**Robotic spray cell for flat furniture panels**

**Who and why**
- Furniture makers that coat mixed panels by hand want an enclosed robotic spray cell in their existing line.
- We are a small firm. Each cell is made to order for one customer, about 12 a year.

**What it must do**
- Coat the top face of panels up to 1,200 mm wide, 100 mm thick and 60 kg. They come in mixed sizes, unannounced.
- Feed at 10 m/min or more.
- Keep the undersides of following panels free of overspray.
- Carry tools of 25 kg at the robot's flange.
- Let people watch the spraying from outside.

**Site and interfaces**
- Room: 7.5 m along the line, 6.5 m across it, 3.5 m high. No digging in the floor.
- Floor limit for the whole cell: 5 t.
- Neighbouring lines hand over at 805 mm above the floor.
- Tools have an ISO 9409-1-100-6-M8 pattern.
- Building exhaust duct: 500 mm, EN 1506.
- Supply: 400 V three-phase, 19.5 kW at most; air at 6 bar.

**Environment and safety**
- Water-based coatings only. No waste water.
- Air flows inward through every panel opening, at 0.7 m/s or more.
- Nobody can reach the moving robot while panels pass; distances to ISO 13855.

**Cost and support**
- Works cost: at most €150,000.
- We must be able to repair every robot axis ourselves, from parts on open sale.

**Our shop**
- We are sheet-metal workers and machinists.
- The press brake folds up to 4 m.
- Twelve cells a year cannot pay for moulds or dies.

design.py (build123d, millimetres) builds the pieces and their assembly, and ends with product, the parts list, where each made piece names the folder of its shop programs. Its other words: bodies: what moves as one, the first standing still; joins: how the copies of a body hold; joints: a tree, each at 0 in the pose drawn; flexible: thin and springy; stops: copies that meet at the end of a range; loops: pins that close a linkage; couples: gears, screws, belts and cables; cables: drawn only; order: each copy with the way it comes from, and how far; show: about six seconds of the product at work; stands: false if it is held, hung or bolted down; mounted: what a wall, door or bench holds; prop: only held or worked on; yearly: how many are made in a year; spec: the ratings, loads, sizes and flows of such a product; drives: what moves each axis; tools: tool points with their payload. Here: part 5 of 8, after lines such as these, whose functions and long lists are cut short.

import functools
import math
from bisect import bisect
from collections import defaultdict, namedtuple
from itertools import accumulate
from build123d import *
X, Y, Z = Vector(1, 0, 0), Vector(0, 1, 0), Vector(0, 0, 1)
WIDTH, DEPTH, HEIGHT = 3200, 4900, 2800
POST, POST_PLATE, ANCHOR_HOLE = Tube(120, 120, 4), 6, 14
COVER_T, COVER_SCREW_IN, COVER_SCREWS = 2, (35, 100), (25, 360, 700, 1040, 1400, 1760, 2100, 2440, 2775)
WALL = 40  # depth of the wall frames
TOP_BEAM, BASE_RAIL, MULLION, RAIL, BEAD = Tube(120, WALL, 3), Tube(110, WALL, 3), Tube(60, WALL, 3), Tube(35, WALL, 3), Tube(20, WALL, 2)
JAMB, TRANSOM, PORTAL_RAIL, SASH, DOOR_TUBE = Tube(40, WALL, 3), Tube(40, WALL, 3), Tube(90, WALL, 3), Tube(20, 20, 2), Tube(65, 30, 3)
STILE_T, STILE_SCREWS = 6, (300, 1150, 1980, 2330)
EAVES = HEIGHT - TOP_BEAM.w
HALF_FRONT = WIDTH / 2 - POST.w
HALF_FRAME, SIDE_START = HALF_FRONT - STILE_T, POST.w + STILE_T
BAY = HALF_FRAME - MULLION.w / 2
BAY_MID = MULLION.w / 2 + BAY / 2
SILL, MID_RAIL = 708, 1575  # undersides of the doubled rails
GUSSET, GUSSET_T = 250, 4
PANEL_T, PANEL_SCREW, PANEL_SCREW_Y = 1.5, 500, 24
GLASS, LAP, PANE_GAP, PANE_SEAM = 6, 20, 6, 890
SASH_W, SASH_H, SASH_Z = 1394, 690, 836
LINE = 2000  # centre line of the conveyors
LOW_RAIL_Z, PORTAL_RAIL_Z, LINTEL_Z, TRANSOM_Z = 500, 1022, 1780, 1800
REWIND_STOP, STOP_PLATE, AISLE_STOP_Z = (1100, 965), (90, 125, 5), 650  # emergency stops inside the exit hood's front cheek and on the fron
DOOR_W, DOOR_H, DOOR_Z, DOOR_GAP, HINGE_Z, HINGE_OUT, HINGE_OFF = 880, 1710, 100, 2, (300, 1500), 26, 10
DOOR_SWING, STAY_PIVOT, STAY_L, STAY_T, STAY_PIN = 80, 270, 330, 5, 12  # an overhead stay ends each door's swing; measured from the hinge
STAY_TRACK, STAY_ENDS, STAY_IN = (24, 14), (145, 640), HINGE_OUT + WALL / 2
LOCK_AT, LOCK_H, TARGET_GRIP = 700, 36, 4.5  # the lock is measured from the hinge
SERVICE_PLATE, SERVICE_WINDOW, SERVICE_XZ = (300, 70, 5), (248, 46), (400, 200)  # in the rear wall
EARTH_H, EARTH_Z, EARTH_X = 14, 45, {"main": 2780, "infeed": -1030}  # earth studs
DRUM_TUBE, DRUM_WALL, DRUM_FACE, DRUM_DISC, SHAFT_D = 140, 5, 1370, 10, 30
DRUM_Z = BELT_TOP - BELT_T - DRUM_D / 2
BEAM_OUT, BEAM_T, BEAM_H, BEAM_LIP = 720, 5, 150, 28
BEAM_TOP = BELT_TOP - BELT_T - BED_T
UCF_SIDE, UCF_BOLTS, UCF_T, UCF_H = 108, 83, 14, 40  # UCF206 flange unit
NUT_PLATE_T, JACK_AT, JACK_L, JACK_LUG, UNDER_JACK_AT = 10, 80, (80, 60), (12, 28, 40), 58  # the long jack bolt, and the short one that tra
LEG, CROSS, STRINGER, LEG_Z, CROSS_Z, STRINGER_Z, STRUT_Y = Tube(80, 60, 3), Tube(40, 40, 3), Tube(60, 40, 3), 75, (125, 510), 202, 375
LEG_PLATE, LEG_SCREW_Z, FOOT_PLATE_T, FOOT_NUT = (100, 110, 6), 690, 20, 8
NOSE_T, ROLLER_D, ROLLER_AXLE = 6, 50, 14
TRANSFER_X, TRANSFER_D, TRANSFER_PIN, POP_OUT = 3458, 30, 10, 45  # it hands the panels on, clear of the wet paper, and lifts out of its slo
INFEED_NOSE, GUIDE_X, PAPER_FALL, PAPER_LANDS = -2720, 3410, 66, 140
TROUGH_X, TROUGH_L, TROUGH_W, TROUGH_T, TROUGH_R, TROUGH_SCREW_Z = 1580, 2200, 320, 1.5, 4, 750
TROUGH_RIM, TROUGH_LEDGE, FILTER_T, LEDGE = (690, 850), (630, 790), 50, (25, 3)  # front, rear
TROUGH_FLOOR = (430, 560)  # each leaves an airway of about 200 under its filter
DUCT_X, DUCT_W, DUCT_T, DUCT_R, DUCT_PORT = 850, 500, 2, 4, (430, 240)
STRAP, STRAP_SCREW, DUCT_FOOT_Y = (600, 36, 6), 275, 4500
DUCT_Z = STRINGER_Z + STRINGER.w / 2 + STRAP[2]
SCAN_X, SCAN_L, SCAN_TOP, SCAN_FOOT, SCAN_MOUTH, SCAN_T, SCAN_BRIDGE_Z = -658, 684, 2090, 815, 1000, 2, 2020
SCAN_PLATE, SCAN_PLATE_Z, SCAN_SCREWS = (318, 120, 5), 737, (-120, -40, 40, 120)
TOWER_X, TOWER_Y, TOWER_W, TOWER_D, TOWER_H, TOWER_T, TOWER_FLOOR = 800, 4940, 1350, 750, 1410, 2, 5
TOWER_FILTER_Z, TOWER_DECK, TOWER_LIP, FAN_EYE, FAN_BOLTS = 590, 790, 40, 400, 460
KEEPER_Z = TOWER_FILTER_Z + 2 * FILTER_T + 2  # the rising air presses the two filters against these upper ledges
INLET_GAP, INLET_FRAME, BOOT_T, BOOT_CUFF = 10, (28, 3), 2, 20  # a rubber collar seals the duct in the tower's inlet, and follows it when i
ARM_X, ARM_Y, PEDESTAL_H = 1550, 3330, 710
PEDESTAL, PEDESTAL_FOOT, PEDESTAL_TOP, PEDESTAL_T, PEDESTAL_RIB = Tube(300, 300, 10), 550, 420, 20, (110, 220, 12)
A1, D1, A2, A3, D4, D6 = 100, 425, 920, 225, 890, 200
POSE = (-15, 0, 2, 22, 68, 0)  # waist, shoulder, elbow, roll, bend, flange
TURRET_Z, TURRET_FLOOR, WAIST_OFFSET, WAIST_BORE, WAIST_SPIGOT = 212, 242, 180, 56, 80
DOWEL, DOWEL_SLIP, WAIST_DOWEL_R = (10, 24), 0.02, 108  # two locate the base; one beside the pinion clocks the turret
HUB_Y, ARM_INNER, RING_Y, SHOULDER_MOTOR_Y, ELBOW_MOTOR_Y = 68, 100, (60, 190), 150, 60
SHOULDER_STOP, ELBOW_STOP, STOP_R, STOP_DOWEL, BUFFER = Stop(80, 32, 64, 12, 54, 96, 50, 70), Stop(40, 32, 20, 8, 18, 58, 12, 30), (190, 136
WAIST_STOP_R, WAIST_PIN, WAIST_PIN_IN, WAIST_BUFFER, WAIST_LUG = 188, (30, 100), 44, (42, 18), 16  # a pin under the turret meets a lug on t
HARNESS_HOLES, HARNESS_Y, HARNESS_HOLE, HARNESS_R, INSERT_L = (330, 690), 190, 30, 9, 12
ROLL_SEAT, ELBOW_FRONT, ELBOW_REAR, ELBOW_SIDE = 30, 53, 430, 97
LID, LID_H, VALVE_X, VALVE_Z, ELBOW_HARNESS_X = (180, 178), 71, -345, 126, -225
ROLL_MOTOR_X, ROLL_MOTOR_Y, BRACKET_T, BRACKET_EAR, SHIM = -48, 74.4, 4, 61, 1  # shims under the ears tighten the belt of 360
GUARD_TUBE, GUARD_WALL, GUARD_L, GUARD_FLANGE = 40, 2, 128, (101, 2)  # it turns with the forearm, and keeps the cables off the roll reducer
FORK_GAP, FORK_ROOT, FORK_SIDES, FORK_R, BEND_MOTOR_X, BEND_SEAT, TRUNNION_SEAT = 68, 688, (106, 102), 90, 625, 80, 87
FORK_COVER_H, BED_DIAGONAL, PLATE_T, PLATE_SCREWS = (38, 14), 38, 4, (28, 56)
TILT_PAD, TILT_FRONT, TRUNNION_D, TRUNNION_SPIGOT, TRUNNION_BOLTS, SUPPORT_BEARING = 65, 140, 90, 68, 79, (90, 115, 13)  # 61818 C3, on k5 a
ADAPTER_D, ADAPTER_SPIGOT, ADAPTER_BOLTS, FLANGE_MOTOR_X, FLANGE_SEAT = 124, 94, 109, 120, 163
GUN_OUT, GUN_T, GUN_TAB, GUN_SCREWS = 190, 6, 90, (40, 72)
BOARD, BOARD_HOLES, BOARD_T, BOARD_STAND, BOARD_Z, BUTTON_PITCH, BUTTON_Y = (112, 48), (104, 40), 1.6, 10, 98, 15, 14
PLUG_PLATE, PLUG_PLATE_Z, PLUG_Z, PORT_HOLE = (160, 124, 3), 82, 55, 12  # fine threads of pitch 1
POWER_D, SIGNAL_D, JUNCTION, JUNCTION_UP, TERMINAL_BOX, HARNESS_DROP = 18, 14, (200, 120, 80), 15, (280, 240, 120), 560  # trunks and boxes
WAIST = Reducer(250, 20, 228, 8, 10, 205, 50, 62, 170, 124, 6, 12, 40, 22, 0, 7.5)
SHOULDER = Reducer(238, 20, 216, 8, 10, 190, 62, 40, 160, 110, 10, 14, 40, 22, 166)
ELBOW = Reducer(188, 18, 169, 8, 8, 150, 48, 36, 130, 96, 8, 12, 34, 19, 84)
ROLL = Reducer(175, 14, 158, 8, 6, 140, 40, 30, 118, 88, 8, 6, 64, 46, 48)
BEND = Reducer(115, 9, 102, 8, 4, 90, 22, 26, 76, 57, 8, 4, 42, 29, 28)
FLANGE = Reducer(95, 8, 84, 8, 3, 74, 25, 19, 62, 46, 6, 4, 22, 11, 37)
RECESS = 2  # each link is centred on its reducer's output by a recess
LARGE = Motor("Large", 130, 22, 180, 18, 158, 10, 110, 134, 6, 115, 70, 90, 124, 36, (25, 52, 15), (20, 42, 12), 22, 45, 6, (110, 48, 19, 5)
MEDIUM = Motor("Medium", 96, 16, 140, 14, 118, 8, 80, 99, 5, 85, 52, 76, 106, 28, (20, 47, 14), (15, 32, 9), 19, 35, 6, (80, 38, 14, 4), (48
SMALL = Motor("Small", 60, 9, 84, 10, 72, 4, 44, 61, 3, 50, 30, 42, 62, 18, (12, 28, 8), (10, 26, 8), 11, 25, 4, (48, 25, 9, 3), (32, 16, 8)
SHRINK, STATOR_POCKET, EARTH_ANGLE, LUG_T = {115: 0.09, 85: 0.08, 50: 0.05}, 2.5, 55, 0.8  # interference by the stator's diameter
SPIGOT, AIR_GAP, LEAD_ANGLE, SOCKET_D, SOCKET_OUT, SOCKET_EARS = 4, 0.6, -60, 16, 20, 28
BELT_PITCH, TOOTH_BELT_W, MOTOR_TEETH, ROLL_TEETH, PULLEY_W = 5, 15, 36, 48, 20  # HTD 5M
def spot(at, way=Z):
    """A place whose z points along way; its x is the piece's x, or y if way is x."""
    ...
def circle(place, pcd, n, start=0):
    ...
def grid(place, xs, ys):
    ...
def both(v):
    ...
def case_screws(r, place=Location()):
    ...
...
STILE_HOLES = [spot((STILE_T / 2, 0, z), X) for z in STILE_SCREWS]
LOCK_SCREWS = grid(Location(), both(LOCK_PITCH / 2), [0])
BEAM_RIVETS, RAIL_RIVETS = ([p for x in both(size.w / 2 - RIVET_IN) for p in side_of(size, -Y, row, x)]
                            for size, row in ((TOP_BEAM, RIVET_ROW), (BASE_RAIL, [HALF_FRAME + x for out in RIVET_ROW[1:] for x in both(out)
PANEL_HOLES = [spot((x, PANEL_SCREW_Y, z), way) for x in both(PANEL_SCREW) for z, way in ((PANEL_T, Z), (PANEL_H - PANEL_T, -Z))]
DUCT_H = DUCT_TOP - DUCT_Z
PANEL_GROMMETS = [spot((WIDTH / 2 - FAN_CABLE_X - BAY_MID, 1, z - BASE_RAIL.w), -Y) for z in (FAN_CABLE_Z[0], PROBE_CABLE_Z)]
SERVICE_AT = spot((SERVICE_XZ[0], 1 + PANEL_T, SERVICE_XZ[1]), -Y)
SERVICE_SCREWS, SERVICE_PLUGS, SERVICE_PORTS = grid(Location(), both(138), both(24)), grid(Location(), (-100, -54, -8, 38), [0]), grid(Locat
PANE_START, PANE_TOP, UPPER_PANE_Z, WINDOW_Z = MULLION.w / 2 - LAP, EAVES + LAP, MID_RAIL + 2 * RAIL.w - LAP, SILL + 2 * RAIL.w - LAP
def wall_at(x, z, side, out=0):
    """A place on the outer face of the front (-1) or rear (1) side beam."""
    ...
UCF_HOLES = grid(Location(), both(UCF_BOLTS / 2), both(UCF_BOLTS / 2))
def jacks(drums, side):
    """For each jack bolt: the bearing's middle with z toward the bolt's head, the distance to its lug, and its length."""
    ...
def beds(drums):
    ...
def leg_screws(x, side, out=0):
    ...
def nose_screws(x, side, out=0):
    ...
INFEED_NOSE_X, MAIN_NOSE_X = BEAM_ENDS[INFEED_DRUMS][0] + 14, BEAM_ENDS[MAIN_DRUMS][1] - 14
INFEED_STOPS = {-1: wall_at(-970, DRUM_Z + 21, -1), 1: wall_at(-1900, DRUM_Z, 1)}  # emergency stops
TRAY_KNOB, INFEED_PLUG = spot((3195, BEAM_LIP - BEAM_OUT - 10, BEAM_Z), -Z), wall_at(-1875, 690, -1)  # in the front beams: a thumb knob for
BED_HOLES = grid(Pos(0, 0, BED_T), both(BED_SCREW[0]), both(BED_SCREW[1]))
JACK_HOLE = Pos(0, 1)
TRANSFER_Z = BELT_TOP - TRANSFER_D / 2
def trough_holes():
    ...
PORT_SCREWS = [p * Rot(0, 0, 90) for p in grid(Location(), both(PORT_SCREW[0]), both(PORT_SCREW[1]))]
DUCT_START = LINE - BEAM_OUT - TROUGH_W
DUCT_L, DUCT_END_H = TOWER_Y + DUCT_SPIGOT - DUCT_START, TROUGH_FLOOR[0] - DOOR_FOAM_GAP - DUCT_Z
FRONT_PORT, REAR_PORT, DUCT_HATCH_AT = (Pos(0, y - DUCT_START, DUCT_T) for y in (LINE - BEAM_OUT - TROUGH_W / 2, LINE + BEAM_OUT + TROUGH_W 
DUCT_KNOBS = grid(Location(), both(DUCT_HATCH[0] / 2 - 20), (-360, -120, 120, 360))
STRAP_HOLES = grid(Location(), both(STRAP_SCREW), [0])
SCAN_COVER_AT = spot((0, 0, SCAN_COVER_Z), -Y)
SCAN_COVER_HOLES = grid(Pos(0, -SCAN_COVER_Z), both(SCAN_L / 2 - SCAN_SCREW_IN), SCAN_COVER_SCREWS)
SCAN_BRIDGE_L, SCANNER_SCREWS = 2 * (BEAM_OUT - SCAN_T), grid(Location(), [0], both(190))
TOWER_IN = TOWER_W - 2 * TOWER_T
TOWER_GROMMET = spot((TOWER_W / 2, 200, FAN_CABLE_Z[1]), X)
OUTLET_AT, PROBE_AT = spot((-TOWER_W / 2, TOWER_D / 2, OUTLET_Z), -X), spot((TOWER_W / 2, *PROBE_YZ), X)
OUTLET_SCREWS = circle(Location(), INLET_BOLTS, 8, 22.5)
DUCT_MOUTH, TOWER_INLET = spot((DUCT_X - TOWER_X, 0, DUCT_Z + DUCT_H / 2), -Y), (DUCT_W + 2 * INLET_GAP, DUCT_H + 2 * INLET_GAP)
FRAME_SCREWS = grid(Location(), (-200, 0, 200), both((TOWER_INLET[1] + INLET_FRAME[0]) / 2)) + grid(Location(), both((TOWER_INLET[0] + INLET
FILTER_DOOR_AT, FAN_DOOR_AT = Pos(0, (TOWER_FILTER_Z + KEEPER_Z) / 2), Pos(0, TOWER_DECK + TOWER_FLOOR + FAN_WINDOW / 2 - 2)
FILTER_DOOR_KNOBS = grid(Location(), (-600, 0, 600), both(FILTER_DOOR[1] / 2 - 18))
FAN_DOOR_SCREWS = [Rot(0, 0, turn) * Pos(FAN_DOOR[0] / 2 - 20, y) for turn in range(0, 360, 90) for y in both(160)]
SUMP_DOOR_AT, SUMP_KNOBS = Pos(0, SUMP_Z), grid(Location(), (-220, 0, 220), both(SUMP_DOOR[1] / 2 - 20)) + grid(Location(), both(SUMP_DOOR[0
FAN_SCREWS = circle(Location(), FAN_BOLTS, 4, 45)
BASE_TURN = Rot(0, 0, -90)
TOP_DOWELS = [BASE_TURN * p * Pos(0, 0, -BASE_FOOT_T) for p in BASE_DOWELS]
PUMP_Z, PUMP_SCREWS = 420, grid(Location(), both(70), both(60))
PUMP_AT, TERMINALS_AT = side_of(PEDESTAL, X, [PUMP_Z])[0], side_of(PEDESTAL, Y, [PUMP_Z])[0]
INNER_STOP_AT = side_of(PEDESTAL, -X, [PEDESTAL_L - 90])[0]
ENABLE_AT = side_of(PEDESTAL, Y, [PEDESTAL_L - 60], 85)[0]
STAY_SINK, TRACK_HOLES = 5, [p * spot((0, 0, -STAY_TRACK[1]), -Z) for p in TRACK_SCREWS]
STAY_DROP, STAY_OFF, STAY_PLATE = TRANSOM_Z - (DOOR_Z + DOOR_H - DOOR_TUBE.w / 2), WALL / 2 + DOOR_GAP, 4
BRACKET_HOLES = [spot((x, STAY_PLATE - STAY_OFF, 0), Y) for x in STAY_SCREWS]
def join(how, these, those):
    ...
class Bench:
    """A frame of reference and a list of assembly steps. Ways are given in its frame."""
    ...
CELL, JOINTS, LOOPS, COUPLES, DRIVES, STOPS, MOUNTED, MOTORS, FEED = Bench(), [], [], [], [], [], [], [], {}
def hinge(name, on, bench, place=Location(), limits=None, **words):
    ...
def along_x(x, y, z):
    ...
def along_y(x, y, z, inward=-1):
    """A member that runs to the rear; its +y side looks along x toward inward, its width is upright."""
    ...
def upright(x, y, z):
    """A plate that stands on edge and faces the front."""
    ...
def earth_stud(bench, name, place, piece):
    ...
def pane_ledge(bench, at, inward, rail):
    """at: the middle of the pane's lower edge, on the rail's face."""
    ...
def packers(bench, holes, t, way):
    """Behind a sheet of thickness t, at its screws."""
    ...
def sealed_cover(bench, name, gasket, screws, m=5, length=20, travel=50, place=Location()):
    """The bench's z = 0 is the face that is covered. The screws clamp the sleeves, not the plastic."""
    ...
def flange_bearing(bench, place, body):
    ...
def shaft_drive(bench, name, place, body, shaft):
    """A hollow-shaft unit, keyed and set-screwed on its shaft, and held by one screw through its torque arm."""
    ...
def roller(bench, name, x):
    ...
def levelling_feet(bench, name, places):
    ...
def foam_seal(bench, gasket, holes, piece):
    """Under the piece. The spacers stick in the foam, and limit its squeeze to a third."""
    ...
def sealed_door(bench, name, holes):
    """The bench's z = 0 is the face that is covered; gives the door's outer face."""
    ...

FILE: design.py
def conveyor(label, drums, legs):
    name, bench = label.lower(), CELL.at(Pos(0, LINE))
    stand, leg_y, cross_l = bench.aside(name + " stand"), BEAM_OUT - LEG.h / 2, 2 * (BEAM_OUT - LEG.h)
    frames = {}
    for x in legs:  # MAG welded
        frame = stand.aside(f"{name} legs at {x}")
        front = frame.put("Leg", Pos(x, -leg_y, LEG_Z + FOOT_PLATE_T))
        cross = frame.put("Cross tube", [along_y(x, -cross_l / 2, z) for z in CROSS_Z], Y, weld=front)
        frame.put("Leg strut", [Pos(x, y, CROSS_Z[0] + CROSS.w / 2) for y in both(STRUT_Y)], X, weld=cross)
        frames[x] = front, frame.put("Leg", Pos(x, leg_y, LEG_Z + FOOT_PLATE_T), Y, weld=cross)
        for side, leg in zip((-1, 1), frames[x]):
            frame.put("Foot plate", Pos(x, side * leg_y, LEG_Z), -Z, weld=leg)
            frame.put("Leg plate", upright(x, side * BEAM_OUT + (side > 0) * LEG_PLATE[2], LEG_SCREW_Z + 25 - LEG_PLATE[1] / 2), Y * side, weld=leg)
        stand.fit(frame, X)
        if x == legs[0]:
            stringers = [stand.put(f"{label} stringer", along_x(x + LEG.w / 2, side * leg_y, STRINGER_Z), X, weld=leg) for side, leg in zip((-1, 1), frames[x])]
    for stringer, leg in zip(stringers, frames[legs[1]]):
        join("weld", stringer, leg)
    stand.rivet_nuts()
    levelling_feet(stand, name, grid(Location(), legs, both(leg_y)))
    CELL.fit(stand, Z, 800)
    if name == "main":
        duct = CELL.at(Pos(DUCT_X, DUCT_START, DUCT_Z)).aside("duct")
        lid = duct.put("Duct lid", Pos(0, 0, DUCT_H - DUCT_T))  # tack welded where the zinc is ground off, then zinc-painted and sealed
        channel, rear = (duct.put(piece, Pos(0, y), -Z, weld=lid) for piece, y in (("Front duct channel", 0), ("Duct channel", DUCT_L / 2)))
        duct.put("Duct step", Pos(0, 0, DUCT_END_H - DUCT_T), -Y, weld=channel + lid)
        duct.put("Duct end", upright(0, 0, DUCT_END_H / 2), -Y, weld=channel)
        straps = [Pos(0, LINE + y - DUCT_START, -STRAP[2]) for y in both(leg_y)]
        duct.put("Duct strap", straps, -Z, weld=channel)
        feet = grid(Pos(0, DUCT_FOOT_Y - DUCT_START, -DUCT_Z), both(DUCT_W / 2 - CROSS.w), [0])
        for place in feet:
            duct.put("Foot plate", place * Pos(0, 0, LEG_Z), -Z, weld=duct.put("Duct foot", place * Pos(0, 0, LEG_Z + FOOT_PLATE_T), -Z, weld=rear))
        duct.rivet_nuts()
        levelling_feet(duct, "duct", feet)
        sealed_door(duct.at(Pos(0, 0, DUCT_H - DUCT_T) * DUCT_HATCH_AT), "Duct hatch", DUCT_KNOBS).put("Door knob", DUCT_KNOBS, Z, 20)
        CELL.fit(duct, Z, 400)
        Bench(duct.frame).buttons(6, 20, [s * p for s in straps for p in STRAP_HOLES], STRAP[2], locked=True)

    table, beams, rings = bench.aside(name + " table"), {}, {}
    for side, word in ((-1, "front"), (1, "rear")):
        beam = table.aside(f"{name} {word} beam")
        beams[side] = beam.put(f"{label} {word} beam")
        beam.put("Jack lug", [at * Pos(0, 0, lug) for at, lug, _ in jacks(drums, side)], Y * side, weld=beams[side])
        if side > 0:
            earth_stud(beam, name, wall_at(EARTH_X[name], LEG_SCREW_Z, side), beams[side])
        beam.rivet_nuts()
        table.fit(beam, Y * side, 250)
        if side < 0:
            table.put("Slider bed", [Pos(x, 0, BEAM_TOP) for x in beds(drums)], Z)
            table.buttons(5, 8, [Pos(x, 0, BEAM_TOP) * p for x in beds(drums) for p in BED_HOLES if p.position.Y < 0], locked=True)
            for x, end in zip(drums, ("tail", "head")):
                body = f"{name} {end} drum"
                drum = table.at(spot((x, 0, DRUM_Z), Y) * Rot(0, 0, 180), body).aside(body)
                core = drum.put("Drum core")  # MAG welded; the shell is then ground true to the journals, and crowned
                discs = [drum.put("Drum disc", spot((0, 0, s * (DRUM_FACE / 2 - 8 - DRUM_DISC)), Z * s), Z * s, 60, weld=core)[0] for s in (-1, 1)]
                shell = drum.put("Drum shell", way=Z, travel=1400, weld=discs)
                _, shaft = (drum.put("Drive journal" if end == "head" and s > 0 else "Plain journal", spot((0, 0, s * BEAM_OUT), Z * s), Z * s, weld=core) for s in (-1, 1))
                table.fit(drum, Z, 100)
                hinge(body, "frame", drum)
                rings[end] = shaft, shell
            table.put("Nut plate", [wall_at(x, DRUM_Z, 1, -BEAM_T - NUT_PLATE_T) for x in drums], Y, 250)
    table.buttons(5, 8, [Pos(x, 0, BEAM_TOP) * p for x in beds(drums) for p in BED_HOLES if p.position.Y > 0], locked=True)
    first_drum = next(k for k, s in enumerate(table.steps) if s.get("group") == f"{name} tail drum")
    table.put("Nut plate", [wall_at(x, DRUM_Z, -1, -BEAM_T - NUT_PLATE_T) for x in drums], Y, 30)
    table.steps.insert(first_drum, table.steps.pop())  # the front ones go in before the drums
    for side in (-1, 1):
        for x, end in zip(drums, ("tail", "head")):
            flange_bearing(table, wall_at(x, DRUM_Z, side), f"{name} {end} drum")
            table.screws(10, 30, [wall_at(x, DRUM_Z, side) * p for p in UCF_HOLES], UCF_T)
        for k, (at, lug, length) in enumerate(jacks(drums, side)):
            jack = table.at(at * JACK_HOLE * Pos(0, 0, UCF_SIDE / 2 + length)).aside(f"{name} jack {k + 1} {side}")
            jack.put("Long jack bolt" if length == JACK_L[0] else "Jack bolt")
            jack.put("Lock nut", Pos(0, 0, lug + JACK_LUG[0] - UCF_SIDE / 2 - length), -Z, length)
            table.fit(jack, Z, length)
    belt = table.put(f"{label} belt", upright(drums[0], 0, DRUM_Z), in_place="wound")  # hot-spliced in place
    nose, cheeks = "Infeed nose plate" if name == "infeed" else "Guide plate", []
    for side in (-1, 1):
        cheeks += table.put(nose, upright(0, side * BEAM_OUT + (side > 0) * NOSE_T, 0), Y * side)
        table.buttons(8, 25, nose_screws(INFEED_NOSE_X if name == "infeed" else MAIN_NOSE_X, side, NOSE_T), locked=True)
    if name == "infeed":
        roller(table, "nose roller", INFEED_NOSE)
        table.buttons(6, 8, [INFEED_PLUG], locked=True)
    else:
        table.put("Door knob", TRAY_KNOB, -Z, 20)
        roller(table, "guide roller", GUIDE_X)
        place = spot((TRANSFER_X, 0, TRANSFER_Z), Y)
        axle, _ = table.unit({"Transfer roller axle": None, "Transfer roller shell": "transfer roller"}, place, Z, 0.2, [(X + Z) * 40])
        join("rests", axle, cheeks)
        hinge("transfer roller", "frame", table, place)
    CELL.fit(table, Z, 100)
    bench.buttons(10, 25, [p for x in legs for side in (-1, 1) for p in leg_screws(x, side, LEG_PLATE[2])], locked=True)
    COUPLES.append({"follows": f"{name} tail drum", "drive": f"{name} head drum", "between": rings["tail"][1] + rings["head"][1], "belt": belt[0]})
    return bench, rings["head"][0]


def belt_drive(label, drums, shaft, rated, peak):
    drum = label.lower() + " head drum"
    unit = shaft_drive(CELL.at(Pos(0, LINE)), f"{label} gearmotor", wall_at(drums[1], DRUM_Z, 1) * Rot(0, 0, 180), drum, shaft)
    DRIVES.append({"joint": drum, "by": unit, "rated": rated, "peak": peak, "speed": 160})


def troughs(bench):
    for side, word, rim, ledge, floor in zip((-1, 1), ("Front", "Rear"), TROUGH_RIM, TROUGH_LEDGE, TROUGH_FLOOR):
        trough = bench.at(Pos(TROUGH_X, side * BEAM_OUT) * Rot(0, 0, 90 - 90 * side)).aside(f"{word.lower()} trough")
        pan = trough.put(f"{word} trough")  # TIG welded
        ledges = [trough.put("Trough ledge", Location(Plane(origin=(s * (TROUGH_L / 2 - 5), y, ledge), x_dir=Y * s, z_dir=X * -s)), Z, 300, weld=pan)[0]
                  for s, y in ((1, TROUGH_T), (-1, TROUGH_W - TROUGH_T))]
        for x in (-TROUGH_L / 2 - TROUGH_T, TROUGH_L / 2):
            trough.put(f"{word} trough end", spot((x, 0, 0), X), X * math.copysign(1, x), weld=pan)
        port = Pos(side * (DUCT_X - TROUGH_X), TROUGH_W / 2, floor)
        foam_seal(trough.at(port), "Port gasket", PORT_SCREWS, pan)
        bench.fit(trough, Z, 300)
        there = bench.at(Pos(TROUGH_X, side * BEAM_OUT) * Rot(0, 0, 90 - 90 * side))
        there.at(port).buttons(5, 16, PORT_SCREWS, TROUGH_T, locked=True)
        there.buttons(5, 8, trough_holes(), locked=True)
        there.put("Trough filter", [Pos(x, TROUGH_W / 2, ledge) for x in both(TROUGH_L / 4)], Z, rim - ledge + 2, rests=ledges, then=[Y * 30, Z * 150])


def sockets(bench, places, length):
    bench.put("Base socket", places, Z, 30)
    bench.screws(3, length, [at * p for at in places for p in PLUG_SCREWS], 3)


def switch_box(bench, name="Emergency stop station", length=12, out=85, holes=LOCK_SCREWS):
    bench.put(name, way=Z)
    bench.screws(5, length, holes, 6, then=[Z * out])


def scanner(bench):
    housing = bench.at(Pos(SCAN_X, 0)).aside("scanner housing")
    front = housing.put("Scanner side", Pos(0, -BEAM_OUT))  # stitch welded
    bridge = housing.put("Scanner bridge", along_y(0, -SCAN_BRIDGE_L / 2, SCAN_BRIDGE_Z), Y, weld=front)
    rear = housing.put("Scanner side", Pos(0, BEAM_OUT) * Rot(0, 0, 180), Y, weld=bridge)
    walls = [housing.put("Scanner wall", Rot(0, 0, turn) * Pos(-SCAN_L / 2, 0), way, weld=front + rear)[0] for turn, way in ((0, -X), (180, X))]
    housing.put("Scanner roof", Pos(0, 0, SCAN_TOP - SCAN_T), Z, weld=front + rear + walls)
    plates = [upright(0, side * BEAM_OUT + (side > 0) * SCAN_PLATE[2], SCAN_PLATE_Z + SCAN_PLATE[1] / 2) for side in (-1, 1)]
    for place, side, sheet in zip(plates, (-1, 1), (front, rear)):
        housing.put("Scanner foot", place, Y * side, weld=sheet)
    housing.rivet_nuts()
    head = housing.at(spot((0, 0, SCAN_BRIDGE_Z - CROSS.w / 2), -Z))
    head.put("3D scanner", way=Z)
    head.screws(6, 25, SCANNER_SCREWS, 10)
    for turn in (0, 180):
        lid = housing.at(Rot(0, 0, turn) * Pos(0, -BEAM_OUT) * SCAN_COVER_AT)
        lid.put("Scanner cover", way=Z, travel=20)
        lid.buttons(4, 12, SCAN_COVER_HOLES, SCAN_T)
    bench.fit(housing, Z, 200)
    bench.buttons(8, 25, [wall_at(SCAN_X + x, SCAN_PLATE_Z + 25, side, SCAN_PLATE[2]) for side in (-1, 1) for x in SCAN_SCREWS], locked=True)
    for side, place in INFEED_STOPS.items():
        FEED["infeed stop", side] = bench.at(place)
        switch_box(bench.at(place))


def tower():
    bench = CELL.at(Pos(TOWER_X, TOWER_Y)).aside("exhaust tower")
    floor = bench.put("Tower floor", Pos(0, TOWER_D / 2))
    casing = bench.put("Tower casing", way=Z, weld=floor)
    under, _ = ([bench.put("Tower ledge", Location(Plane(origin=(s * TOWER_IN / 2, TOWER_D / 2 + s * up * (TOWER_D / 2 - 15), z), x_dir=X * -s, z_dir=Y * (-s * up))), X * -s, 100, weld=casing)[0] for s in (-1, 1)]
                for z, up in ((TOWER_FILTER_Z, 1), (KEEPER_Z, -1)))
    deck = bench.put("Tower deck", Pos(0, TOWER_T, TOWER_DECK), Z, 700, weld=casing)
    earth_stud(bench, "tower", Pos(FAN_BOLTS, TOWER_D / 2, TOWER_DECK + TOWER_FLOOR), deck)
    back = bench.at(spot((0, TOWER_D - TOWER_T, 0), Y) * Rot(0, 0, 180))
    sheet = back.put("Tower back", way=Z, weld=floor + casing + deck)
    bench.put("Tower roof", Pos(0, TOWER_D / 2, TOWER_H - TOWER_T), Z, weld=casing + sheet)
    bench.rivet_nuts()
    bench.put("Tower grommet", TOWER_GROMMET, X, 10)
    fan = bench.at(Pos(0, TOWER_T + TOWER_D / 2, TOWER_DECK + TOWER_FLOOR))
    fan.put("Exhaust fan", way=Y, travel=700)
    fan.screws(10, 30, FAN_SCREWS, 4, then=[Z * 240, Y * 700])
    for k in (0, 1):
        under = bench.put("Tower filter", Pos(0, TOWER_D / 2, TOWER_FILTER_Z + k * FILTER_T), Y, TOWER_D, rests=under)
    for name, at, holes in (("Filter door", FILTER_DOOR_AT, FILTER_DOOR_KNOBS), ("Clean-out door", SUMP_DOOR_AT, SUMP_KNOBS)):
        sealed_door(back.at(at * Pos(0, 0, TOWER_T)), name, holes).put("Door knob", holes, Z, 20)
    sealed_door(back.at(FAN_DOOR_AT * Pos(0, 0, TOWER_T)), "Fan door", FAN_DOOR_SCREWS).buttons(5, 16, FAN_DOOR_SCREWS, locked=True)
    inlet = bench.at(DUCT_MOUTH)
    inlet.put("Duct collar", way=Z, travel=30)
    inlet.put("Inlet frame", Pos(0, 0, BOOT_T), Z, 30)
    inlet.buttons(5, 16, FRAME_SCREWS, BOOT_T + INLET_FRAME[1], locked=True)
    bench.at(OUTLET_AT).put("Outlet spigot", way=Z, travel=30)
    bench.at(OUTLET_AT).buttons(6, 20, OUTLET_SCREWS, 3, locked=True)
    FEED["airflow"] = bench.at(PROBE_AT)
    switch_box(FEED["airflow"], "Airflow switch", 16)
    CELL.fit(bench, Y, 200)
    MOUNTED.extend(floor)


def pedestal():
    bench = CELL.at(Pos(ARM_X, ARM_Y)).aside("pedestal")
    foot = bench.put("Pedestal foot")
    column = bench.put("Pedestal column", Pos(0, 0, PEDESTAL_T), Z, weld=foot)
    for turn in range(0, 360, 90):
        bench.put("Pedestal rib", Rot(0, 0, turn) * upright(PEDESTAL.w / 2, PEDESTAL_RIB[2] / 2, PEDESTAL_T), Vector(*polar(1, turn)), weld=foot + column)
    top = bench.put("Pedestal top", Pos(0, 0, PEDESTAL_H - PEDESTAL_T), Z, weld=column)
    earth_stud(bench, "pedestal", Pos(120, PEDESTAL.h / 2 + 40, PEDESTAL_T), foot)
    bench.put("Dowel", lifted(TOP_DOWELS, PEDESTAL_H - DOWEL[1] / 2), Z, 20, press=top)
    switch_box(bench.at(Pos(0, 0, PEDESTAL_T) * INNER_STOP_AT))
    FEED["enable"] = bench.at(Pos(0, 0, PEDESTAL_T) * ENABLE_AT)
    switch_box(FEED["enable"], "Release enable button")
    for name, at in (("Paint pump", PUMP_AT), ("Terminal box", TERMINALS_AT)):
        FEED[name] = bench.at(Pos(0, 0, PEDESTAL_T) * at)
        FEED[name].put(name, way=Z)
        FEED[name].screws(8, 20, PUMP_SCREWS, 5)
    CELL.fit(bench, Z)
    MOUNTED.extend(foot)


def motor(bench, m, axis):
    """Builds a servo motor aside, in the bench's frame; gives the group, stator and rotor, and the shaft."""
    name, body = m.name + " motor", axis + " rotor"
    group = bench.aside(axis + " motor")
    shield = group.put(f"{name} front shield")
    outer, front = group.unit({f"{name} front bearing outer ring": None, f"{name} front bearing inner ring": body}, Pos(0, 0, -m.ft - SPIGOT), -Z, 30)
    join("press", outer, shield)
    jacket = group.put(f"{name} jacket", way=-Z, travel=20)
    group.screws(m.tie_m, {6: 25, 5: 20, 3: 12}[m.tie_m], ties(m, -m.tie_m - 1))
    stator = group.put(f"{name} stator", way=-Z, travel=m.jacket, press=jacket)
    group.put("Set screw M4x8 with nylon patch", stator_screw(m, m.stator / 2 - STATOR_POCKET + 8), -X, 12)
    spindle = group.at(Location(), body).aside(body)
    shaft = spindle.put(f"{name} shaft")
    rotor = spindle.put(f"{name} rotor", way=Z, travel=m.jacket + m.out_l + m.ft, glue=shaft)
    group.fit(spindle, -Z, m.jacket + m.out_l + m.ft + 10)
    join("press", front, shaft)
    group.put(f"{name} shaft seal", way=Z, travel=m.out_l + 5, press=shield)
    outer, rear = group.unit({f"{name} rear bearing outer ring": None, f"{name} rear bearing inner ring": body}, Pos(0, 0, jacket_end(m) + SPIGOT - m.rear[2]), -Z, m.cap)
    join("press", rear, shaft)
    join("glue", outer, group.put(f"{name} rear shield", way=-Z, travel=m.cap))
    group.screws(m.tie_m, {6: 16, 5: 12, 3: 12}[m.tie_m], shield_screws(m, brake_face(m) + m.tie_m + 0.5))
    for word, (place, _) in zip(("key", "key" if m is LARGE else "brake key"), keys(m)):
        group.put(f"{name} {word}", place, X, 10, body, press=shaft)
    _, hub = group.unit({f"{name} brake coil": None, f"{name} brake hub": body}, Location(), -Z, m.cap)
    join("glue", hub, shaft)
    group.screws(m.brake[3], {5: 55, 4: 45, 3: 30}[m.brake[3]], brake_screws(m, brake_face(m) - m.brake[1]))
    group.put("Earth lug", earth_screw(m), -Z, 10)
    group.screws(4, 6, [earth_screw(m)], LUG_T)
    _, hub = group.unit({f"{name} encoder body": None, f"{name} encoder hub": body}, Location(), -Z, 40)
    join("glue", hub, shaft)
    group.buttons(3, 8, encoder_screws(m, brake_face(m) - m.brake[1] - 2), locked=True)
    back = spot((0, 0, cap_seat(m)), -Z).inverse()
    sealed_cover(group.at(spot((0, 0, brake_face(m)), -Z)), f"{name} cap", name, [back * p for p in cap_screws(m, cap_seat(m))], cap_thread(m), {6: 20, 5: 18, 3: 16}[m.tie_m], m.cap, back)
    group.at(socket_place(m)).put("Motor socket", way=Z, travel=15)
    group.at(socket_place(m)).put("Socket screw", lifted(SOCKET_SCREWS, 2), Z, 12)
    # The wrist's leads are drawn in through fork and trunnion, and plugged before their motors go in
    group.at(socket_place(m)).put("Angled plug" if axis in ("bend", "flange") else "Straight plug", way=Z, travel=15)
    FEED[axis] = bench.at(socket_place(m))
    MOTORS.append((m, bench))
    hinge(body, bench.body, bench)
    return group, stator + rotor, shaft


def mount_motor(bench, m, length):
    bench.screws(m.m, length, circle(spot((0, 0, -m.ft), -Z), m.pcd, 4), singly=True)


def reducer(bench, label, bodies, turn, way=Z, travel=120):
    """Case, output and input; the output stands turned with its link."""
    return bench.step([bench.copy(f"{label} reducer {part}", Rot(0, 0, turn * (part == "output")), body) for part, body in zip(("case", "output", "input"), bodies)], way, travel)


def axis(name, on, bench, place, limits, pose, by, rated, peak, speed, follower, ratio, between):
    hinge(name, on, bench, place, [v - pose for v in limits])
    COUPLES.append({"follows": follower, "drive": name, "ratio": ratio, "between": between, "unit": True})
    DRIVES.append({"joint": name, "by": by, "rated": rated, "peak": peak, "speed": speed, "brake": True})


def motor_pulley(group, height, body):
    there = group.at(Pos(0, 0, height), body)
    pinion = there.put("Motor pulley", way=Z, travel=30)
    there.put("Set screw M4x8 with nylon patch", PULLEY_GRUB, -X, 28)
    return pinion


def belt_stage(name, bench, piece, place, driver, follower):
    belt = bench.put(piece, place, in_place="wound")
    COUPLES.append({"follows": name + " rotor", "drive": name + " input", "between": driver + follower, "belt": belt[0]})

def arm():
    base = CELL.at(Pos(ARM_X, ARM_Y, PEDESTAL_H) * BASE_TURN).aside("arm")
    turret = base.at(Rot(0, 0, POSE[0]), "waist")
    lower = turret.at(Pos(A1, 0, D1) * Rot(0, POSE[1], 0), "shoulder")
    elbow = lower.at(Pos(0, 0, A2) * Rot(0, -POSE[2], 0), "elbow")
    fore = elbow.at(Pos(0, 0, A3) * Rot(POSE[3], 0, 0), "roll")
    tilt = fore.at(Pos(D4, 0, 0) * Rot(0, POSE[4], 0), "bend")
    tool = tilt.at(on_forearm(D6) * Rot(0, 0, POSE[5]), "flange")

    # Axis 1: hollow cycloidal reducer with an offset input, motor upright on the turret
    base.put("Base")
    seat = base.at(WAIST_AT)
    seat.step([seat.copy("Waist reducer case", Location()), *(parts := [turret.copy("Waist reducer " + n, WAIST_AT, b) for n, b in (("carrier", None), ("pinion", "waist rotor"))])], Z, 80)
    seat.screws(WAIST.m, 40, case_screws(WAIST), WAIST.ft)
    turret.put("Waist cable clamp", WAIST_AT, Z, 70, press=parts[:1])
    turret.put("Dowel", Pos(-WAIST_DOWEL_R, 0, TURRET_Z - DOWEL[1] / 2), Z, 20, press=parts[:1])
    body = turret.aside("turret")
    pin = body.put("Waist stop pin", WAIST_PIN_AT, -Z, 60, press=body.put("Turret"))
    body.put("Waist buffer", WAIST_PIN_AT * Pos(0, 0, WAIST_PIN[1] - WAIST_PIN_IN - 1), -Z, 30, glue=pin)
    turret.fit(body, Z, 60)
    turret.screws(WAIST.om, 50, [WAIST_AT * p for p in WAIST_SCREWS])
    group, by, shaft = motor(turret.at(WAIST_MOTOR_AT * Rot(180, 0, 0)), LARGE, "waist")
    turret.fit(group, -Z, 60)
    mount_motor(turret.at(WAIST_MOTOR_AT * Rot(180, 0, 0)), LARGE, 35)
    join("glue", shaft, parts[1:])  # here and on axes 2, 3 and 6 the shaft slides in and its key carries the torque; a medium-strength retaining compound takes up the play
    axis("waist", "frame", turret, Location(), (-170, 170), POSE[0], by, 1000, 2450, 200, "waist rotor", 120, parts[::-1])

    # Axis 2
    seat = turret.at(SHOULDER_AT * Rot(0, 0, 180))
    _, out, gear = reducer(seat, "Shoulder", ("waist", "shoulder", "shoulder rotor"), -POSE[1], travel=200)
    seat.screws(SHOULDER.m, 40, case_screws(SHOULDER), SHOULDER.ft)
    face = turret.at(on_shoulder(SHOULDER_MOTOR_Y, -Y) * Rot(0, 0, 180))
    group, by, shaft = motor(face, LARGE, "shoulder")
    turret.fit(group, -Z, 100)
    mount_motor(face, LARGE, 35)
    join("glue", shaft, [gear])
    box = turret.at(JUNCTION_AT)
    box.put("Junction box", Pos(0, -JUNCTION_UP), Z)
    box.screws(6, 16, JUNCTION_SCREWS, 5)
    link = lower.aside("lower arm")
    casting = link.put("Lower arm")
    link.put("Arm cable insert", [spot((INSERT_L - 78, -HARNESS_Y, z), -X) for z in HARNESS_HOLES], -X, 20, press=casting)
    dowel = link.put("Stop dowel", STOP_AT[0] * Pos(0, 0, -STOP_DOWEL[1] / 2), Y, 30, press=casting)
    for (at, stop), word in zip(STOP_PLACES, ("Shoulder", "Elbow")):
        there = link.at(at)
        steel = there.put(f"{word} stop block", way=Z, press=dowel * (stop is SHOULDER_STOP))
        there.screws(stop.m, stop.length, stop_screws(stop), stop.grip)
        for way in (X, -X):
            there.put("Buffer pad", spot(way * (stop.w / 2) + Z * (stop.high - BUFFER[2] / 2 - 1), way), way, 20, glue=steel)
    lower.fit(link, -Y, 100)
    lower.screws(SHOULDER.om, 50, hub_screws(0, SHOULDER))
    axis("shoulder", "waist", lower, spot((0, 0, 0), Y), (-100, 150), POSE[1], by, 1550, 3900, 200, "shoulder rotor", -141, [gear, out])

    # Axes 3 and 4: the elbow housing is fitted out on the bench
    house = elbow.aside("elbow")
    casting = house.put("Elbow housing")
    house.put("Elbow cable insert", spot((ELBOW_HARNESS_X, 0, A3 - 98 + INSERT_L), -Z), -Z, 20, press=casting)
    seat = house.at(ELBOW_AT * Rot(0, 0, 90))
    _, out, gear = reducer(seat, "Elbow", ("elbow", "shoulder", "elbow rotor"), -90 - POSE[2])
    seat.screws(ELBOW.m, 35, case_screws(ELBOW), ELBOW.ft)
    face = house.at(spot((0, ELBOW_MOTOR_Y, 0), -Y) * Rot(0, 0, 90))
    group, by, shaft = motor(face, MEDIUM, "elbow")
    house.fit(group, -Z, 80)
    mount_motor(face, MEDIUM, 30)
    house.put("Hose guide", ELBOW_GUIDE, Y, 15)
    join("glue", shaft, [gear])
    axis("elbow", "shoulder", elbow, spot((0, 0, 0), -Y), (-85, 160), POSE[2], by, 700, 1750, 250, "elbow rotor", -121, [gear, out])

    drive = house.at(on_roll(ROLL_SEAT)).aside("roll reducer")
    _, out, gear = reducer(drive, "Roll", ("elbow", "roll", "roll input"), POSE[3])
    hub = drive.at(spot((0, 0, -ROLL.tail), -Z), "roll input")
    wheel = hub.put("Roll pulley", way=Z)
    hub.screws(4, 18, circle(Location(), (ROLL.shaft + ROLL.bore) / 2, 4, 45), PULLEY_GRIP)
    house.fit(drive, Z, 120)
    house.screws(ROLL.m, 25, case_screws(ROLL, on_roll(ROLL_SEAT)), ROLL.ft)
    hinge("roll input", "elbow", drive)
    face = house.at(spot((ROLL_MOTOR_X, ROLL_MOTOR_Y, A3), X))
    group, by, _ = motor(face, SMALL, "roll")
    group.put("Roll motor bracket", way=Z, travel=40)
    mount_motor(group, SMALL, 14)
    pinion = motor_pulley(group, 6, "roll rotor")
    house.put("Belt shim", BRACKET_SCREWS, Y, 20)
    house.fit(group, X, 100)
    house.screws(6, 16, BRACKET_SCREWS, SHIM + BRACKET_T)
    belt_stage("roll", house, "Roll belt", on_roll(ROLL_MOTOR_X + 6 + PULLEY_W / 2), pinion, wheel)
    axis("roll", "elbow", fore, on_forearm(0), (-200, 200), POSE[3], by, 60, 150, 400, "roll input", -50, [gear, out])
    sealed_cover(house.at(SIDE_AT), "Elbow side cover", "Elbow side", SIDE_SCREWS)
    sealed_cover(house.at(LID_AT), "Elbow lid", "Elbow lid", LID_SCREWS, travel=80)
    house.at(VALVE_AT).put("Gun valve block", way=Z)
    house.at(VALVE_AT).screws(6, 25, VALVE_SCREWS, 10)
    elbow.fit(house, Y, 100)
    lower.screws(ELBOW.om, 45, hub_screws(A2, ELBOW))
    for z, _, _, y in HUBS:
        sealed_cover(lower.at(spot((0, -y, z), -Y)), "Hand hole cover", "Hand hole", HAND_SCREWS)
    fore.put("Forearm", way=X, travel=40)
    guard = fore.at(on_forearm(FOREARM_ROOT + ROOT_WALL)).aside("cable guard")
    sleeve = guard.put("Guard tube")
    guard.put("Guard flange", way=Z, travel=10, weld=sleeve)  # TIG welded
    for z, way in ((GUARD_FLANGE[1], Z), (GUARD_FLANGE[1] - GUARD_L, -Z)):
        guard.put("Cable bush", spot((0, 0, z), way), way, 20, press=sleeve)
    fore.fit(guard, Z, 600)
    fore.screws(ROLL.om, 30, [on_forearm(FOREARM_ROOT + ROOT_WALL) * p for p in GUARD_SCREWS], GUARD_FLANGE[1])

    # Axis 5: strain wave reducer in the left cheek, belt from a motor across the fork
    wrist = fore.aside("wrist")
    fork = wrist.put("Wrist fork")
    wrist.put("Hose guide", FORK_GUIDE, -Y, 15)
    hand = Bench(tilt.frame, "bend", wrist.steps)
    hand.put("Wrist housing", way=X, travel=200)
    seat = wrist.at(on_bend(BEND_SEAT + BEND.ft, -Y))
    _, out, gear = reducer(seat, "Bend", ("roll", "bend", "bend input"), -POSE[4], -Z, 80)
    wrist.screws(BEND.m, 20, case_screws(BEND, on_bend(BEND_SEAT + BEND.ft)))
    hand.screws(BEND.om, 20, circle(spot((0, TILT_PAD - RECESS - TILT_WALL, 0), -Y), BEND.opcd, BEND.on))
    outer, inner = wrist.unit({"Support bearing outer ring": None, "Support bearing inner ring": "bend"}, on_bend(SUPPORT_BEARING[2] - TRUNNION_SEAT, -Y), -Y, 50)
    join("press", outer, fork)
    hand.at(TILT_IDLE).put("Trunnion", way=Z, travel=50, press=inner)
    hand.at(TILT_IDLE).screws(4, 35, TRUNNION_SCREWS)
    hub = seat.at(spot((0, 0, -BEND.tail), -Z), "bend input")
    wheel = hub.put("Bend pulley", way=Z)
    hub.screws(3, 16, circle(Location(), (BEND.shaft + BEND.bore) / 2, 4, 45), PULLEY_GRIP)
    hinge("bend input", "roll", seat)
    face, level = wrist.at(FORK_COVER_AT[0]), BEND_SEAT + BEND.ft + BEND.tail - FORK_SIDES[0]
    group, by, _ = motor(face, SMALL, "bend")
    group.put("Bend motor plate", way=Z, travel=40)
    mount_motor(group, SMALL, 14)
    pinion = motor_pulley(group, level, "bend rotor")
    wrist.fit(group, Z, 170)
    face.screws(5, 12, MOTOR_PLATE_SCREWS, PLATE_T)
    belt_stage("bend", face, "Bend belt", Pos(0, 0, level + PULLEY_W / 2), pinion, wheel)
    axis("bend", "roll", tilt, spot((0, 0, 0), Y), (-140, 140), POSE[4], by, 63, 137, 400, "bend input", 80, [gear, out])

    # Axis 6: motor and strain wave reducer in line, on one adapter
    drive = hand.at(on_forearm(FLANGE_MOTOR_X)).aside("flange drive")
    drive.put("Flange drive adapter")
    _, out, gear = reducer(drive.at(Pos(0, 0, ADAPTER_L)), "Flange", ("bend", "flange", "flange rotor"), POSE[5], travel=50)
    drive.screws(FLANGE.m, 16, case_screws(FLANGE, Pos(0, 0, ADAPTER_L)), FLANGE.ft)
    group, by, shaft = motor(drive.at(Location()), SMALL, "flange")
    drive.fit(group, -Z, 40)
    mount_motor(drive, SMALL, 18)
    join("glue", shaft, [gear])
    wrist.fit(drive, Z, 200)
    hand.at(on_forearm(FLANGE_MOTOR_X)).screws(5, 25, ADAPTER_SCREWS, -6)
    flange = Bench(tool.frame, "flange", wrist.steps)
    disc = flange.put("Tool flange", way=Z, travel=30)
    flange.screws(FLANGE.om, 16, FLANGE_SCREWS, -5)
    axis("flange", "bend", tool, Location(), (-360, 360), POSE[5], by, 30, 56, 700, "flange rotor", -50, [gear, out])
    for name, at in zip(("Belt cover", "Cable cover"), FORK_COVER_AT):
        sealed_cover(wrist.at(at), name, "Fork", FORK_COVER_SCREWS, place=ON_BED.inverse())
    fore.fit(wrist, X, 30)
    fore.screws(8, 30, FOREARM_SCREWS, singly=True)

    tool.put("Tool dowel", TOOL_PIN * Pos(0, 0, -11), Z, 20, press=disc)
    tool.put("Gun bracket", way=Z, travel=20)
    tool.screws(8, 20, TOOL_SCREWS, GUN_T)
    tool.unit({"Spray gun": None, "Spray gun air cap": None}, Location(), Z)
    tool.screws(6, 16, GUN_HOLES)

    panel = base.at(PLUG_PLATE_AT).aside("plug panel")
    sheet = panel.put("Plug plate")
    panel.put("Button membrane", BOARD_AT * Pos(0, BUTTON_Y, PLUG_PLATE[2]), Z, 15, glue=sheet)
    panel.put("Light pipe", BOARD_AT * Pos(*LED_AT, PLUG_PLATE[2]), Z, 15, glue=sheet)
    sockets(panel, lifted(PLUGS, PLUG_PLATE[2]), 6)
    panel.put("Bulkhead union", lifted(PORTS, PLUG_PLATE[2]), Z, 30)
    panel.put("Board standoff", [BOARD_AT * p * Rot(180, 0, 0) for p in BOARD_SCREWS], -Z, 10)
    panel.put("Brake board", BOARD_AT * Pos(0, 0, -BOARD_STAND - BOARD_T), -Z, 20)
    panel.screws(3, 6, [BOARD_AT * p * spot((0, 0, -BOARD_STAND - BOARD_T), -Z) for p in BOARD_SCREWS])
    base.fit(panel, Z, 60)
    base.at(PLUG_PLATE_AT).buttons(5, 12, PLUG_PLATE_SCREWS, PLUG_PLATE[2], locked=True)
    CELL.fit(base, Z, 100)
    Bench(base.frame).screws(16, 40, FOOT_BOLTS, singly=True)  # the pedestal's top is shimmed flat under the foot; the shims are left off
    return base, turret, lower, elbow, fore, tilt, tool


def posts():
    mid = (POST.w + COVER_T) / 2
    for k, corner in enumerate(((0, 0), (WIDTH, 0), (WIDTH, DEPTH), (0, DEPTH))):
        bench = CELL.at(Pos(*corner) * Rot(0, 0, 90 * k)).aside(f"post {k + 1}")
        foot = bench.put("Post plate", Pos(mid, mid))  # MAG welded
        bench.put("Post plate", Pos(mid, mid, HEIGHT - POST_PLATE), Z, weld=bench.put("Post", way=Z, weld=foot))
        bench.rivet_nuts()
        bench.put("Post cover", way=Z, travel=HEIGHT)
        bench.buttons(4, 6, COVER_HOLES)
        CELL.fit(bench, Z)
        MOUNTED.extend(foot)


def end_wall(word, place):
    wall, mid = CELL.at(place), WALL / 2
    frame = wall.aside(word + " wall frame")  # MAG welded
    rail_at = along_x(-HALF_FRAME, mid, BASE_RAIL.w / 2)
    rail = frame.put("Front base rail", rail_at)
    riveted = [(rail, rail_at, RAIL_RIVETS)]
    mullion = frame.put("Mullion", Pos(0, mid, BASE_RAIL.w), Z, weld=rail)
    bays = {}
    for s in (-1, 1):
        start = s * BAY_MID - BAY / 2
        rails = [frame.put("Sill rail" if z == SILL else "Glazing rail", along_x(start, mid, z + RAIL.w / 2), -Y, weld=mullion)[0] for z in (SILL, SILL + RAIL.w, MID_RAIL, MID_RAIL + RAIL.w)]
        at = Pos(s * (HALF_FRONT - STILE_T / 2), mid) * Rot(0, 0, 90 + 90 * s)
        stile = frame.put("End stile", at, X * s, weld=rail + rails)
        frame.put("Glazing stile", Pos(s * (MULLION.w + BEAD.w) / 2, mid, MID_RAIL + 2 * RAIL.w), -Y, weld=mullion)
        beam_at = along_x((s - 1) * HALF_FRAME / 2, mid, HEIGHT - TOP_BEAM.w / 2)
        beam = frame.put("Top beam", beam_at, Z, weld=mullion + stile)
        riveted.append((beam, beam_at, BEAM_RIVETS))
        frame.put("Gusset", Location(Plane(origin=(s * HALF_FRAME, mid + s * GUSSET_T / 2, EAVES), x_dir=X * -s, z_dir=Y * -s)), -Y, weld=stile + beam)
        for x, z, under in ((PANE_START + PANE_SEAM, UPPER_PANE_Z, rails[3:]), (PANE_SEAM + HALF_FRONT, UPPER_PANE_Z, rails[3:]), (PANE_START + HALF_FRONT, WINDOW_Z, rails[1:2])):
            pane_ledge(frame, (s * x / 2, WALL, z), Y, under)
        bays[s] = at, rails, beam
    join("weld", bays[-1][2], bays[1][2])
    earth_stud(frame, word + " wall", spot((-600, WALL, EARTH_Z), Y), rail)
    frame.rivet_nuts()
    for member, at, holes in riveted:
        join("crimp", frame.put("Blind rivet", [at * p for p in holes], -Y, 10), member)
    CELL.fit(frame, -Y, 900 if word == "rear" else 200)
    wall.buttons(8, 25, [at * p for at, _, _ in bays.values() for p in STILE_HOLES], locked=True)
    if word == "front":
        FEED["aisle stop"] = wall.at(Location(Plane(origin=(0, WALL, AISLE_STOP_Z), x_dir=Z, z_dir=Y)))
        switch_box(FEED["aisle stop"], length=16)
    for s, (_, rails, beam) in bays.items():
        at = Pos(s * BAY_MID, 0, BASE_RAIL.w)
        name = "Lower panel" if word == "front" else "Duct panel" if s > 0 else "Service panel"
        wall.put(name, at, -Y, 100)
        packers(wall, [at * p for p in PANEL_HOLES[1::2]], PANEL_T, -Y)
        for length, holes in ((12, PANEL_HOLES[::2]), (16, PANEL_HOLES[1::2])):
            wall.buttons(5, length, [at * p for p in holes], locked=True, singly=True, then=[Y * 60])
        if name == "Duct panel":
            wall.put("Panel grommet", [at * p for p in PANEL_GROMMETS], -Y, 10)
        if name == "Service panel":
            FEED["service"] = service = wall.at(at * SERVICE_AT)
            service.put("Service plate", Pos(0, 0, -SERVICE_PLATE[2]), -Z, 20)
            service.buttons(5, 8, SERVICE_SCREWS, PANEL_T, locked=True)
            sockets(service, SERVICE_PLUGS, 8)
            service.put("Bulkhead union", SERVICE_PORTS, Z, 30)
        # Each pane stands on a ledge and is bonded to the inside of the frame; the glazing tape behind and under it is left off
        panes = [wall.put(name, Pos(min(s * a, s * b), WALL, UPPER_PANE_Z), Y, 50, glue=rails[3:] + beam)[0]
                 for name, a, b in (("Inner pane", PANE_START, PANE_SEAM - PANE_GAP / 2), ("Outer pane", PANE_SEAM + PANE_GAP / 2, HALF_FRONT - 2))]
        wall.put("Front pane seal", Pos(s * PANE_SEAM - PANE_GAP / 2, WALL, UPPER_PANE_Z), Y, 50, glue=panes)
        pane = wall.put("Window pane", Pos(min(s * PANE_START, s * (HALF_FRONT - 2)), WALL, WINDOW_Z), Y, 50, glue=rails[1:3])
        # The sashes are fixed to the glass
        sash = wall.at(Pos(s * BAY_MID, WALL - SASH.h / 2, SASH_Z)).aside(f"{word} sash {s}")
        low = sash.put("Sash rail", along_x(-SASH_W / 2, 0, SASH.w / 2))
        sides = sash.put("Sash stile", [Pos(x, 0, SASH.w) for x in both((SASH_W - SASH.w) / 2)], Z, weld=low)
        high = sash.put("Sash rail", along_x(-SASH_W / 2, 0, SASH_H - SASH.w / 2), Z, weld=sides)
        wall.fit(sash, -Y)
        join("glue", pane, low + high)


def door(word, y, s):
    """s: the way from the hinge to the lock, along y."""
    name = word + " door"
    pivot = CELL.at(Location(Plane(origin=(WIDTH + HINGE_OUT, y, 0), x_dir=Y, z_dir=Z)))
    leaf = pivot.at(Location(), name).aside(name)
    mid, near, far = HINGE_OUT - DOOR_GAP - DOOR_TUBE.h / 2, s * (HINGE_OFF + DOOR_TUBE.w / 2), s * (HINGE_OFF + DOOR_W - DOOR_TUBE.w / 2)
    stile = leaf.put("Door hinge stile", Pos(near, mid, DOOR_Z))
    top = DOOR_Z + DOOR_H - DOOR_TUBE.w / 2
    rails = [leaf.put(rail, Pos(near + s * DOOR_TUBE.w / 2, mid, z) * Rot(0, 90 * s, 0), X * s, weld=stile)[0] for rail, z in (("Door rail", DOOR_Z + DOOR_TUBE.w / 2), ("Door top rail", top))]
    lock = leaf.put("Door lock stile", Pos(far, mid, DOOR_Z), X * s, weld=rails)
    leaf.put("Door hinge cap", [Pos(0, 0, z) * Rot(0, 0, 90 - 90 * s) for z in HINGE_Z], X * -s, 30, weld=stile)
    inner = HINGE_OUT - DOOR_GAP
    pane_ledge(leaf, ((near + far) / 2, inner, DOOR_Z + DOOR_TUBE.w - LAP), Y, rails[:1])
    leaf.rivet_nuts()
    leaf.put("Door pane", Pos(min(near, far) + DOOR_TUBE.w / 2 - LAP, inner, DOOR_Z + DOOR_TUBE.w - LAP), Y, 50, glue=stile + lock + rails)
    leaf.put("Door knob", spot((far, mid - DOOR_TUBE.h / 2, DOOR_Z + DOOR_H / 2), -Y), -Y, 20)
    pivot.fit(leaf, Z, 32, [Y * -200])
    target = pivot.at(spot((s * LOCK_AT, inner, top), Y), name)
    target.put("Door lock target", way=Z, travel=120)
    target.screws(5, 16, LOCK_SCREWS, TARGET_GRIP, then=[Z * 100])
    switch = pivot.at(spot((s * LOCK_AT, HINGE_OUT + WALL / 2, TRANSOM_Z), -Z))
    FEED[name] = switch
    switch.put("Door interlock", way=Z, travel=10, then=[Y * -120])
    switch.screws(5, 16, LOCK_SCREWS, 6, then=[Z * 30, Y * -120])
    hinge(name, "frame", pivot, spot((0, 0, 0), Z * -s), [0, DOOR_SWING], holds_by="hand", lifts_off=True)
    track, stay = pivot.at(Pos(0, STAY_IN, TRANSOM_Z) * Rot(0, 0, 90 - 90 * s)), word + " door stay"
    eye, fork = Pos(STAY_PIVOT, 0, -STAY_DROP), pivot.at(Pos(s * STAY_PIVOT, STAY_IN, top) * Rot(0, 90 - 90 * s, 0), name)
    parts = [track.copy("Door stay arm", eye, stay), track.copy("Door stay track", Location()), fork.copy("Door stay bracket", Location())]
    pivot.step(parts, Y, 100)
    track.buttons(6, 20, TRACK_HOLES, -STAY_SINK, locked=True)
    fork.buttons(6, 20, BRACKET_HOLES, locked=True, then=[Y * 100])
    hinge(stay, name, track, eye)
    LOOPS.append({"between": ["frame", stay], "type": "slot", "at": track.point(STAY_PIVOT + STAY_L, 0, -STAY_TRACK[1] / 2), "axis": track.way(Z), "along": track.way(X)})
    STOPS.append({"joint": name, "at": DOOR_SWING, "between": parts[:2]})
